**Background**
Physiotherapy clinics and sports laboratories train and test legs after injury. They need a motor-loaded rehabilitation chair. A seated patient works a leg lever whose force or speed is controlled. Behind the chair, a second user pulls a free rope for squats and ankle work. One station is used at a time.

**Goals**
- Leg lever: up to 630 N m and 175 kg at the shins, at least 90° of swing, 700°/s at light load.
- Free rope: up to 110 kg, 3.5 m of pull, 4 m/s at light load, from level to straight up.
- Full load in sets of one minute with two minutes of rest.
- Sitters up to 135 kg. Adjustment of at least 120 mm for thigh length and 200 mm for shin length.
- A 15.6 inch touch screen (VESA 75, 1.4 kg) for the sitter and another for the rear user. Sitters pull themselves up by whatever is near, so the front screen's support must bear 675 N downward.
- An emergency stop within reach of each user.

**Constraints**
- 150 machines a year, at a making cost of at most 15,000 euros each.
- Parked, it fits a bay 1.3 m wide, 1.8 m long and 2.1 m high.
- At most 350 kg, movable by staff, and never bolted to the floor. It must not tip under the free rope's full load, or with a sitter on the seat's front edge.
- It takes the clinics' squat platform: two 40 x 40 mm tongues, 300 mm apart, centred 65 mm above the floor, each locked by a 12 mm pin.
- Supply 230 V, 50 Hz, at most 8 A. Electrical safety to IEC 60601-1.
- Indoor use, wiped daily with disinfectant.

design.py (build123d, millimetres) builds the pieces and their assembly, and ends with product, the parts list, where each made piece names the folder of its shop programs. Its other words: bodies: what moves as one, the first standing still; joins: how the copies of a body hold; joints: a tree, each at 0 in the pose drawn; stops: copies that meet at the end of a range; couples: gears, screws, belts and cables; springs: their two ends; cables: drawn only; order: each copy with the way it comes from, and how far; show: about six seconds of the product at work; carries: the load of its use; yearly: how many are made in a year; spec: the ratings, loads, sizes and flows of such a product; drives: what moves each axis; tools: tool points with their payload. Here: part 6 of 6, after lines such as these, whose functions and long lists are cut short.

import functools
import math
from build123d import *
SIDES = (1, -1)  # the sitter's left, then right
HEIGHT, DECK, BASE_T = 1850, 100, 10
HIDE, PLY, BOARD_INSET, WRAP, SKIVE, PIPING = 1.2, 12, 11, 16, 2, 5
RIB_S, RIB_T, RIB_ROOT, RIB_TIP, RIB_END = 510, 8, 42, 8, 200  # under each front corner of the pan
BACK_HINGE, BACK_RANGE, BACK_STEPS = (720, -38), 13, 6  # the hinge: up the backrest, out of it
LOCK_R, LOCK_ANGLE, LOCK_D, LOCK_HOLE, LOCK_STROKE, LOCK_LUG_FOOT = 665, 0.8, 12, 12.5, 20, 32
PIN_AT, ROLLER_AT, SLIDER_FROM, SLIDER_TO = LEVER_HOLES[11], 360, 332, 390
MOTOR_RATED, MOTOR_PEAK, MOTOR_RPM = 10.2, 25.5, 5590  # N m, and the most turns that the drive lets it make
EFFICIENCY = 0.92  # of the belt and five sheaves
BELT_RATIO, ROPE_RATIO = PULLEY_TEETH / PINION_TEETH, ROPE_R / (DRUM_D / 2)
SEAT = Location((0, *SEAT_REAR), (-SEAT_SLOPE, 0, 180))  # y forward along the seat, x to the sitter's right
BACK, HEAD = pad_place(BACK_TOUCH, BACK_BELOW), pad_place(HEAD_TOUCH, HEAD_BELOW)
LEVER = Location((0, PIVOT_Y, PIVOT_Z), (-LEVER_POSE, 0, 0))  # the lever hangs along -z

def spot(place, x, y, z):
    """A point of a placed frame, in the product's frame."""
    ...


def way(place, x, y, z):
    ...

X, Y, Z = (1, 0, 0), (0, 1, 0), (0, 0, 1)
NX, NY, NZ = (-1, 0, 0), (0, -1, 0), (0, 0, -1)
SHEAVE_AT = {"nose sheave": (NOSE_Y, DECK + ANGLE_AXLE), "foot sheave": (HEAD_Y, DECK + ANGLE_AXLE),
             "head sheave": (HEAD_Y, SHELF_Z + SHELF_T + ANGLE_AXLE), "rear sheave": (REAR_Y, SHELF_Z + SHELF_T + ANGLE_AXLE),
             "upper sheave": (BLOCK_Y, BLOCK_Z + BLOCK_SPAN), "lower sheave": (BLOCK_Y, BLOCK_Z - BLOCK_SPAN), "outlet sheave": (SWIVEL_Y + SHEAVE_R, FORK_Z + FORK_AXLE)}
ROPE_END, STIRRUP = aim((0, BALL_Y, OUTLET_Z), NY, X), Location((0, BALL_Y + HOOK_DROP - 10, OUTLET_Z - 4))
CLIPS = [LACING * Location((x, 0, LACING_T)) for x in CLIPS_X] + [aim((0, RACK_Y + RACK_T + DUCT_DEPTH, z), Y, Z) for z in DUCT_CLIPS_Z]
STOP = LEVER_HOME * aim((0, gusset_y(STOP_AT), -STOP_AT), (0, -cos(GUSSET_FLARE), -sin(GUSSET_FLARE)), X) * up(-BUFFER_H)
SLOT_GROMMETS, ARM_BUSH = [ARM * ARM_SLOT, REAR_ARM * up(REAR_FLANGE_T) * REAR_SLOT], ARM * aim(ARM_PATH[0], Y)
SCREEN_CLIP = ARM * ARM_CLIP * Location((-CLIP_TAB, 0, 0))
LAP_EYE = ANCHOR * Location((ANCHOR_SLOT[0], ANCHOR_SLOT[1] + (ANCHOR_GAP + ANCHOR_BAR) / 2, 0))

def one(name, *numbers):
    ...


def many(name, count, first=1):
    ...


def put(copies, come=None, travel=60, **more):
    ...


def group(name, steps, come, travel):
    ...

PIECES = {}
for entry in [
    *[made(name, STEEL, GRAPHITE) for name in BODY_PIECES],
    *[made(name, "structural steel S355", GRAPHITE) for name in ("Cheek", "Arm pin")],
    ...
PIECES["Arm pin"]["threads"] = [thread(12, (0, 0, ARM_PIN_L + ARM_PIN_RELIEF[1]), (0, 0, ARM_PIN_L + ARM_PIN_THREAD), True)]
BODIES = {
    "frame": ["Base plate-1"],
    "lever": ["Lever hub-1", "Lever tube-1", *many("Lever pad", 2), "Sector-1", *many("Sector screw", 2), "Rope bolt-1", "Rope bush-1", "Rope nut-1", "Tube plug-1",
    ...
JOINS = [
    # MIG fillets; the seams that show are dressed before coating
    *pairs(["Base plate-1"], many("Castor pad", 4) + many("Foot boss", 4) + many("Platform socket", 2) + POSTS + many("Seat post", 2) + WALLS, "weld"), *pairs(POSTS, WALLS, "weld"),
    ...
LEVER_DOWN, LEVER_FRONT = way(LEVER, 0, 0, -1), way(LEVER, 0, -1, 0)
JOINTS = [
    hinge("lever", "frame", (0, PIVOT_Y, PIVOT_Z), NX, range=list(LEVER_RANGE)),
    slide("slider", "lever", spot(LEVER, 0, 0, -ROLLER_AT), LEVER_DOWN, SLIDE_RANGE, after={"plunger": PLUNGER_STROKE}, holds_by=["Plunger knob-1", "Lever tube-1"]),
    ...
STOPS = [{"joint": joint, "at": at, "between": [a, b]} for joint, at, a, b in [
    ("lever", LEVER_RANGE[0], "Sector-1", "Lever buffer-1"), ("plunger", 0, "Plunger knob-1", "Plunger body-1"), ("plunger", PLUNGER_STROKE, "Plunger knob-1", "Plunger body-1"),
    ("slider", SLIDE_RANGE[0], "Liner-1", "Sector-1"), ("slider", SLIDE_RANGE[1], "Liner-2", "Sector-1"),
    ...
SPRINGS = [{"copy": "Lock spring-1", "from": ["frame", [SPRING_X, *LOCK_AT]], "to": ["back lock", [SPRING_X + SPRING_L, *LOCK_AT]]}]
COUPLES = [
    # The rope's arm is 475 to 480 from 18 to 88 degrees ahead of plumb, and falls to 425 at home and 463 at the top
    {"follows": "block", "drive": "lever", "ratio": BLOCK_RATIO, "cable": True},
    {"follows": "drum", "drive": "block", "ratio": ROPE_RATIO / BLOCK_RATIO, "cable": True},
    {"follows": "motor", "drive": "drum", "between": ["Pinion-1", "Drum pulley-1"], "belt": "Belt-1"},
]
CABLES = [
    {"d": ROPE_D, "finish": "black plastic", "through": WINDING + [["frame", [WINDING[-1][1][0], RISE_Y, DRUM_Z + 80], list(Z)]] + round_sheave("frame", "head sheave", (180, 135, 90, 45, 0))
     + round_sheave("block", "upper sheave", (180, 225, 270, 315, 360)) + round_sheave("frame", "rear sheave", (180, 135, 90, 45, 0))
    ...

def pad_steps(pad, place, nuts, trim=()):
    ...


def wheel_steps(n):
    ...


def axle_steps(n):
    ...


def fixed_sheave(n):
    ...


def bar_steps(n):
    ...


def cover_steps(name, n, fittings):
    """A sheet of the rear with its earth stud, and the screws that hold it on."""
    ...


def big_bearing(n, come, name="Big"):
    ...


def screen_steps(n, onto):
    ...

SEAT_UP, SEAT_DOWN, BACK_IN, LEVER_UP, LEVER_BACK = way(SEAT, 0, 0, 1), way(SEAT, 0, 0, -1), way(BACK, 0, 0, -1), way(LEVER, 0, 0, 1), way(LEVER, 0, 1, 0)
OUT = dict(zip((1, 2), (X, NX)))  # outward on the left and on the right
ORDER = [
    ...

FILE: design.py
    *[put(one("Hinge collar", n), path=[[-k * 50, 0, 0], [0, 380, 0]]) for n, k in enumerate(SIDES, 3)],
    put(many("Hinge collar", 2), Y, 380), put(["Hinge rod-1"], X, 460), put(many("Collar screw", 2), Y, 380),
    *[put(one("Collar screw", n), path=[[0, 15, 0], [-k * 50, 0, 0], [0, 380, 0]]) for n, k in enumerate(SIDES, 3)], put(["Back stop-1"], X, 30),
    put(["Lock spring-1"], path=[[25, 0, 0], [0, 500, 0]]), put(["Lock washer-1"], Y, 500), put(["Lock pin-1"], NX, 260),
    put(many("Cross pin", 2), path=[[0, 60, 0], [50, 0, 0], [0, 420, 0]]),
    *group("head pad", pad_steps("head", HEAD, many("T nut", 4, 11), [put(["Head strap-1"], way(HEAD, 0, 1, 0), 20), put(["Buckle-1"], way(HEAD, 0, 1, 0), 20)]), way(HEAD, 0, 0, 1), 60),
    put(many("Head screw", 4), way(HEAD, 0, 0, -1), 35),
    *group("winch", [
        put(["Motor plate-1"]), put(["Drum housing-1"], NX, 30), put(many("Housing screw", 4), X, 20), big_bearing(1, NX),
        put(["Motor case-1", "Motor shaft-1"], NX, 60), put(many("Motor screw", 4), NX, 20),
        put(["Idler washer-1"], X, 10), put(["Idler washer-2"], X, 10), *group("idler", wheel_steps(8), X, 20), *axle_steps(8),
        *group("drum", [put(["Drum shaft-1"]), put(["Drum key-1"], Z, 10), put(["Drum clip-1"], X, 65), put(["Drum-1"], NX, 150), put(["Drum clip-2"], NX, 60)], NX, 60),
        put(many("Winch tie", 3), NX, 20), put(many("Tie screw", 3), X, 25), put(["Keeper-1"], NX, 130),
        *group("encoder side", [put(["Encoder plate-1"]), put(["Drum housing-2"], X, 30), put(many("Housing screw", 4, 5), NX, 20), big_bearing(2, X)], NX, 50),
        put(many("Tie screw", 3, 4), NX, 25), put(["Encoder case-1", "Encoder hub-1"], NX, 40), put(many("Encoder screw", 2), NX, 20), put(["Hub set screw-1"], Z, 10),
        put(["Pulley spacer-1"], X, 35), put(["Pulley key-1"], Z, 10), put(["Drum pulley-1"], X, 30), put(["Pinion-1"], X, 45), put(one("End cap", 3, 4), X, 10),
        put(one("Cap screw", 3, 4), X, 25),
        put(["Belt-1"], in_place="wound")], Y, 450),  # the endless belt is slipped on with the idler slackened
    put(many("Winch screw", 4), Z, 20), put(["Platform switch-1"], Z, 20), put(["Switch nut-1"], Z, 45),
    *group("foot sheave", fixed_sheave(2), Y, 260), put(many("Angle screw", 4, 5), Z, 15),
    put(["Load cell-1"], Z, 20), put(["Cell screw-1"], NZ, 30), *group("eye", [put(["Turnbuckle-1"]), put(["Eye nut-1"], NZ, 25)], Z, 20),
    put(["Outlet hood-1"], Y, 100),
    {"group": "swivel", "steps": [
        put(["Swivel housing-1"]), big_bearing(3, NZ), put(["Swivel spacer-1"], Z, 40), big_bearing(4, Z), put(many("Swivel stop", 2), Z, 15),
        *group("fork", [put(["Swivel spindle-1"]), put(many("Fork plate", 2), Z, 20), {"group": "outlet sheave", "steps": wheel_steps(7)},
                        put(["Fork core-1", "@outlet sheave"], Z, 160), *axle_steps(7), put(many("Keeper pin", 2), X, 40)], Z, 60),
        put(["Pulley spacer-2"], NZ, 10), put(["End cap-5"], NZ, 10), put(["Cap screw-5"], NZ, 25)]},
    put(["@swivel"], path=[[0, 0, 16], [0, 120, 0]]), put(many("Swivel screw", 4), NZ, 30),
    {"group": "electrics", "steps": [
        put(["Electrics plate-1"]), put(many("Standoff", 4) + many("Unit nut", 18), NY, 15), *group("duct", [put(["Rope duct-1"]), put(many("Clip nut", 4), NY, 70)], Y, 20),
        put(["Safety relay-1"], Y, 20), put(many("Unit screw", 2, 7), Y, 10),
        put(["Servo drive-1", "Mains filter-1", "Contactor-1", "Earth bar-1", "Computer-1", "Power supply-1"], Y, 20),
        put(many("Unit screw", 6) + many("Unit screw", 10, 9), Y, 10),
        put(["Control board-1"], Y, 20), put(many("Board screw", 4), Y, 10)]},
    put(["@electrics"], path=[[0, 30, 0], [0, 0, 65], [0, 300, 0]]), put(many("Rack screw", 4), Y, 15),
    *[step for name in ("Lead clip", "Clip screw") for step in (put(one(name, 1), path=[[0, 50, 0], [50, 0, 0], [0, 200, 0]]), put(many(name, len(CLIPS) - 1, 2), Y, 250))],
    put(["Block buffer-1"], NZ, 15), put(["Buffer screw-1"], Z, 55), put(["Block buffer-2"], Z, 15), put(["Buffer screw-2"], NZ, 55),
    *group("block", [
        put(["Block plate-2"]), *group("upper sheave", wheel_steps(5), X, 20), *group("lower sheave", wheel_steps(6), X, 20), put(["Block plate-1"], X, 20),
        *axle_steps(5), *axle_steps(6), put(many("Block foot", 2), Y, 60), put(many("Block pin", 6), X, 40),
        *[put(one("Block guide", n), OUT[n], 20) for n in (1, 2)], put(["Wire tab-1"], X, 10), *[put(many("Guide screw", 2, 2 * n - 1), OUT[n], 50) for n in (1, 2)],
        put(many("Guide rod", 2), Z, 620)], Y, 150),
    put(many("Rod screw", 2, 3), NZ, 55), put(many("Rod shim", 2), Y, 35), put(many("Rod screw", 2), Z, 55),
    *group("head", [
        put(["Shelf-1"]), *group("head sheave", fixed_sheave(3) + [put(["Head pin-1"], X, 40)], Z, 20), *group("rear sheave", fixed_sheave(4) + [put(["Head pin-2"], X, 40)], Z, 20),
        put(many("Angle screw", 8, 9), Z, 15), put(["Wire sensor-1"], Z, 20), put(many("Sensor screw", 2), Z, 12)], Y, 260),
    *[put(one("Shelf screw", n, n + 2), path=[[0, 0, 20], [45 * k, 0, 0], [0, 220, 0]]) for n, k in enumerate(SIDES, 1)],
    put(["Lever buffer-1"], way(STOP, 0, 0, 1), 15),
    *group("lever", [
        put(["Lever tube-1"]), put(["Lever hub-1"], LEVER_UP, 20), put(["Lever pad-1"], X, 10), put(["Lever pad-2"], NX, 10),
        big_bearing(1, X, "Hub"), put(["Hub bush-1"], X, 25), put(["Hub spacer-1"], NX, 40), big_bearing(2, NX, "Hub"), put(["Hub bush-2"], NX, 25),
        *group("slider", [put(["Slider-1"]), put(["Roller stub-1"], X, 20), put(["Roller stub-2"], NX, 20), put(["Plunger boss-1"], LEVER_FRONT, 20),
                          put(["Liner-1"], LEVER_UP, 30), put(["Liner-2"], LEVER_DOWN, 30), put(many("Liner screw", 2), LEVER_BACK, 10)], LEVER_DOWN, 180),
        put(["Plunger body-1", "Plunger knob-1"], LEVER_FRONT, 25), put(["Sector-1"], LEVER_BACK, 20), put(many("Sector screw", 2), LEVER_FRONT, 60),
        put(["Rope bush-1"], LEVER_DOWN, 25), put(["Rope bolt-1"], X, 45), put(["Rope nut-1"], NX, 15),
        put(["Tube plug-1"], LEVER_DOWN, 15), put(["Lever bumper-1"], LEVER_FRONT, 15)], NY, 500),
    put(many("Hub shim", 2), NY, 120), put(["Lever axle-1"], X, 75), put(["Dial-1"], X, 10),
    *[step for n in (1, 2) for step in (
        put(one("End cap", n), OUT[n], 10), put(one("Cap screw", n), OUT[n], 25),
        *group(f"roller {n}", [put(one("Roller core", n)), put(one("Roller foam", n), OUT[n], 220), put(one("Roller cover", n), OUT[n], 180),
                               put(one("Roller gather", n), OUT[3 - n], 40), put(one("Roller end", n), OUT[n], 20)], OUT[n], 220),
        put(one("Roller disc", n), OUT[n], 10), put(one("Disc screw", n), OUT[n], 20),
        *group(f"thigh tab {n}", [put(one("D ring", n)), put(one("Thigh tab", n), along=f"D ring-{n}")], OUT[n], 20),
        *bar_steps(n + 5))],
    put(many("Range pin", 2), NX, 80),
    *[put(one("Belt anchor", n), OUT[n], 150) for n in (1, 2)], put(many("Anchor screw", 2), SEAT_UP, 15),
    *group("seat", pad_steps("seat", SEAT, many("T nut", 6)), (0, -0.8, 0.6), 30),
    *[step for n in (1, 2) for step in group(f"seat handle {n}", [put(one("Seat handle", n)), put(one("Handle plug", n, n + 2), OUT[n], 60)], OUT[3 - n], 70)],
    *[put(copies, path=[list(way(SEAT, 0, 0, -length)), [-120 * k, 0, 0]]) for n, k in enumerate(SIDES, 1) for copies,
      length in ((one("Seat screw", n), 30), (one("Handle screw", n, n + 2), 45))],
    *[put([copy], in_place="threaded") for copy in ("Lap loop-1", "Belt end-1", "Lap strap-1", "Thigh end-1")], put(["Lap tail-1"], SEAT_DOWN, 10),
    put(many("Eye patch", 2) + ["Belt buckle-1"], way(LAP_EYE, 0, -1, 0), 15), put(["Belt buckle-2"], way(SEAT, 0, 1, 0), 60), *bar_steps(1), *bar_steps(2), *bar_steps(3),
    put(["Friction washer-1"], NZ, 125), *group("screen arm", [put(["Arm knuckle-1"]), put(["Screen arm-1"], NY, 70)], NZ, 125),
    put(["Friction washer-2"], NZ, 30), put(["Arm washer-1"], NZ, 30), put(["Arm nut-1"], NZ, 25), put(["Arm lock nut-1"], NZ, 15), *screen_steps(1, Z),
    *group("rear arm", [put(["Rear flange-1"]), put(["Rear arm-1"], NX, 20)], NX, 20), put(many("Flange bolt", 2), X, 60), put(["Lead sleeve-1"], X, 65), *screen_steps(2, NX),
    *[put([copy], way(place, 0, 0, 1), 12) for copy, place in zip((*many("Arm grommet", 2), "Arm bush-1", *one("Lead clip", len(CLIPS) + 1), *one("Clip screw", len(CLIPS) + 1)),
                                                                  (*SLOT_GROMMETS, ARM_BUSH, SCREEN_CLIP, SCREEN_CLIP))],
    *[step for n in (1, 2) for step in (
        *group(f"side loop {n}", [put(one("Side loop", n)), put(one("Loop plug", 2 * n - 1, 2 * n), OUT[3 - n], 35), put(one("Loop grip", 2 * n - 1, 2 * n), along=f"Side loop-{n}"),
                                  put(one("Ferrule", 4 * n - 3, 4 * n), OUT[3 - n], 30)], OUT[n], 20),
        *[s for k in (0, 1) for s in group(f"peg {n}{k}", [put(one("Peg", 2 * n - k)), put(one("Peg grip", 2 * n - k), OUT[3 - n], 170),
                                                           put(one("Ferrule", 4 * n - 1 - k), OUT[3 - n], 30)], OUT[n], 10)],
        put(many("Boss bolt", 4, 4 * n - 3), OUT[3 - n], 75), put([("Left panel-1", "Right panel-1")[n - 1]], OUT[n], 10), put(many("Panel screw", 5, 5 * n - 4), OUT[n], 12))],
    put(["Lock knob-1"], NX, 20), put(["Ankle strap-1"], in_place="threaded"), put(["Stop button-1"], SEAT_UP, 20), put(many("Socket screw", 2), SEAT_UP, 10),
    *cover_steps("foot", 1, [put(["Foot panel-1"]), put(many("Socket nut", 2, 7), NY, 10), put(["Fan-1"], NY, 20), put(many("Fan screw", 4), Y, 15), put(["Mains inlet-1"], Y, 45),
                             put(many("Socket screw", 2, 9), Y, 10)]),
    *cover_steps("head", 3, [put(["Head panel-1"]), put(many("Socket nut", 6), NY, 10), put(["Fan-2"], NY, 20), put(many("Fan screw", 4, 5), Y, 15),
                             put(["Stop button-2", "Reset button-1", "USB panel-1"], Y, 45), put(many("Socket screw", 6, 3), Y, 10)]),
    *cover_steps("door", 2, [put(["Rear cover-1"]), put(many("Door handle", 2), Y, 10), put(many("Door handle screw", 4), NY, 15)]),
    put(["Rope end-1", "Stirrup handle-1"], Y, 60), put(many("Platform pin", 2), Z, 60),
]

# After losses the one motor gives 438 N m (1095 peak) at the lever, or 912 N (2281 peak) on the free rope. Full load takes 1.44 times its rated torque at the lever
# (1.62 at home) and 1.18 times on the rope, 28 A at most: the drive gives that without end, and the motor for sets of a minute with two of rest.
LEVER_RATIO = BELT_RATIO * ROPE_RATIO
product = {
    "name": "Motor-loaded isokinetic rehabilitation chair with rear rope station",
    "yearly": 150,
    "pieces": PIECES, "bodies": BODIES, "joins": JOINS, "joints": JOINTS, "stops": STOPS, "couples": COUPLES, "springs": SPRINGS, "cables": CABLES, "order": ORDER,
    "drives": [{"joint": "lever", "by": ["Motor case-1", "Motor shaft-1"], "rated": MOTOR_RATED * LEVER_RATIO * EFFICIENCY, "peak": MOTOR_PEAK * LEVER_RATIO * EFFICIENCY,
                "speed": MOTOR_RPM * 6 / LEVER_RATIO, "brake": True}],
    # The tower stands by its own weight against the free rope's full load: pulled level that is 220 N m against 1060 about the rear feet, pulled straight up 920 against 1240
    # about the front ones. The platform's switch only tells the computer to offer the squat programs.
    "tools": [{"on": "Slider-1", "at": list(spot(LEVER, 0, 0, -ROLLER_AT)), "payload_kg": 175}, {"on": "Stirrup handle-1", "at": list(spot(STIRRUP, 0, 0, -128)), "payload_kg": 110}],
    "carries": [{"on": ["Seat cover-1"], "newtons": 1350}],
    "show": [{"move": {"screen arm": 50, "front screen": 25, "back lock": LOCK_STROKE}, "seconds": 0.7}, {"move": {"backrest": BACK_RANGE * 4 / BACK_STEPS}, "seconds": 0.6},
             {"move": {"back lock": 0}, "seconds": 0.2}, {"move": {"lever": 85}, "seconds": 1.2}, {"move": {"lever": -8}, "seconds": 1.2},
             {"move": {"free rope": 900, "swivel": 25, "rear screen": -20}, "seconds": 1.1}, {"move": {"free rope": 0, "swivel": 0, "lever": 0}, "seconds": 1.1}],
    "spec": {"grams": 277000,
             "volts": 230, "watts": 1840, "size": [None, None, HEIGHT], "mates": [[bracket, "VESA 75"] for bracket in many("Screen bracket", 2)],
             "loads": [{"joint": "lever", "newton_metres": 630}, *[{"on": anchor, "newtons": 500, "way": list(Z)} for anchor in many("Belt anchor", 2)],
                       *[{"on": lug, "newtons": 500, "way": list(NY)} for lug in many("Strap lug", 2)],
                       *[{"on": "Seat pan-1", "newtons": 1700, "way": list(SEAT_DOWN), "at": list(spot(SEAT, k * 130, RIB_S, HIDE))} for k in SIDES],  # a thigh at full load
                       {"on": "Back board-1", "newtons": 1750, "way": list(BACK_IN), "at": list(spot(BACK, 0, 100, HIDE + PLY))},  # the pelvis, likewise
                       {"on": "Screen head-1", "newtons": 675, "way": list(NZ)},  # half a sitter, getting up
                       *[{"on": "Fork plate-1", "newtons": 1080, "way": list(pull), "at": [0, *SHEAVE_AT["outlet sheave"]]} for pull in (Y, Z)]]},
}
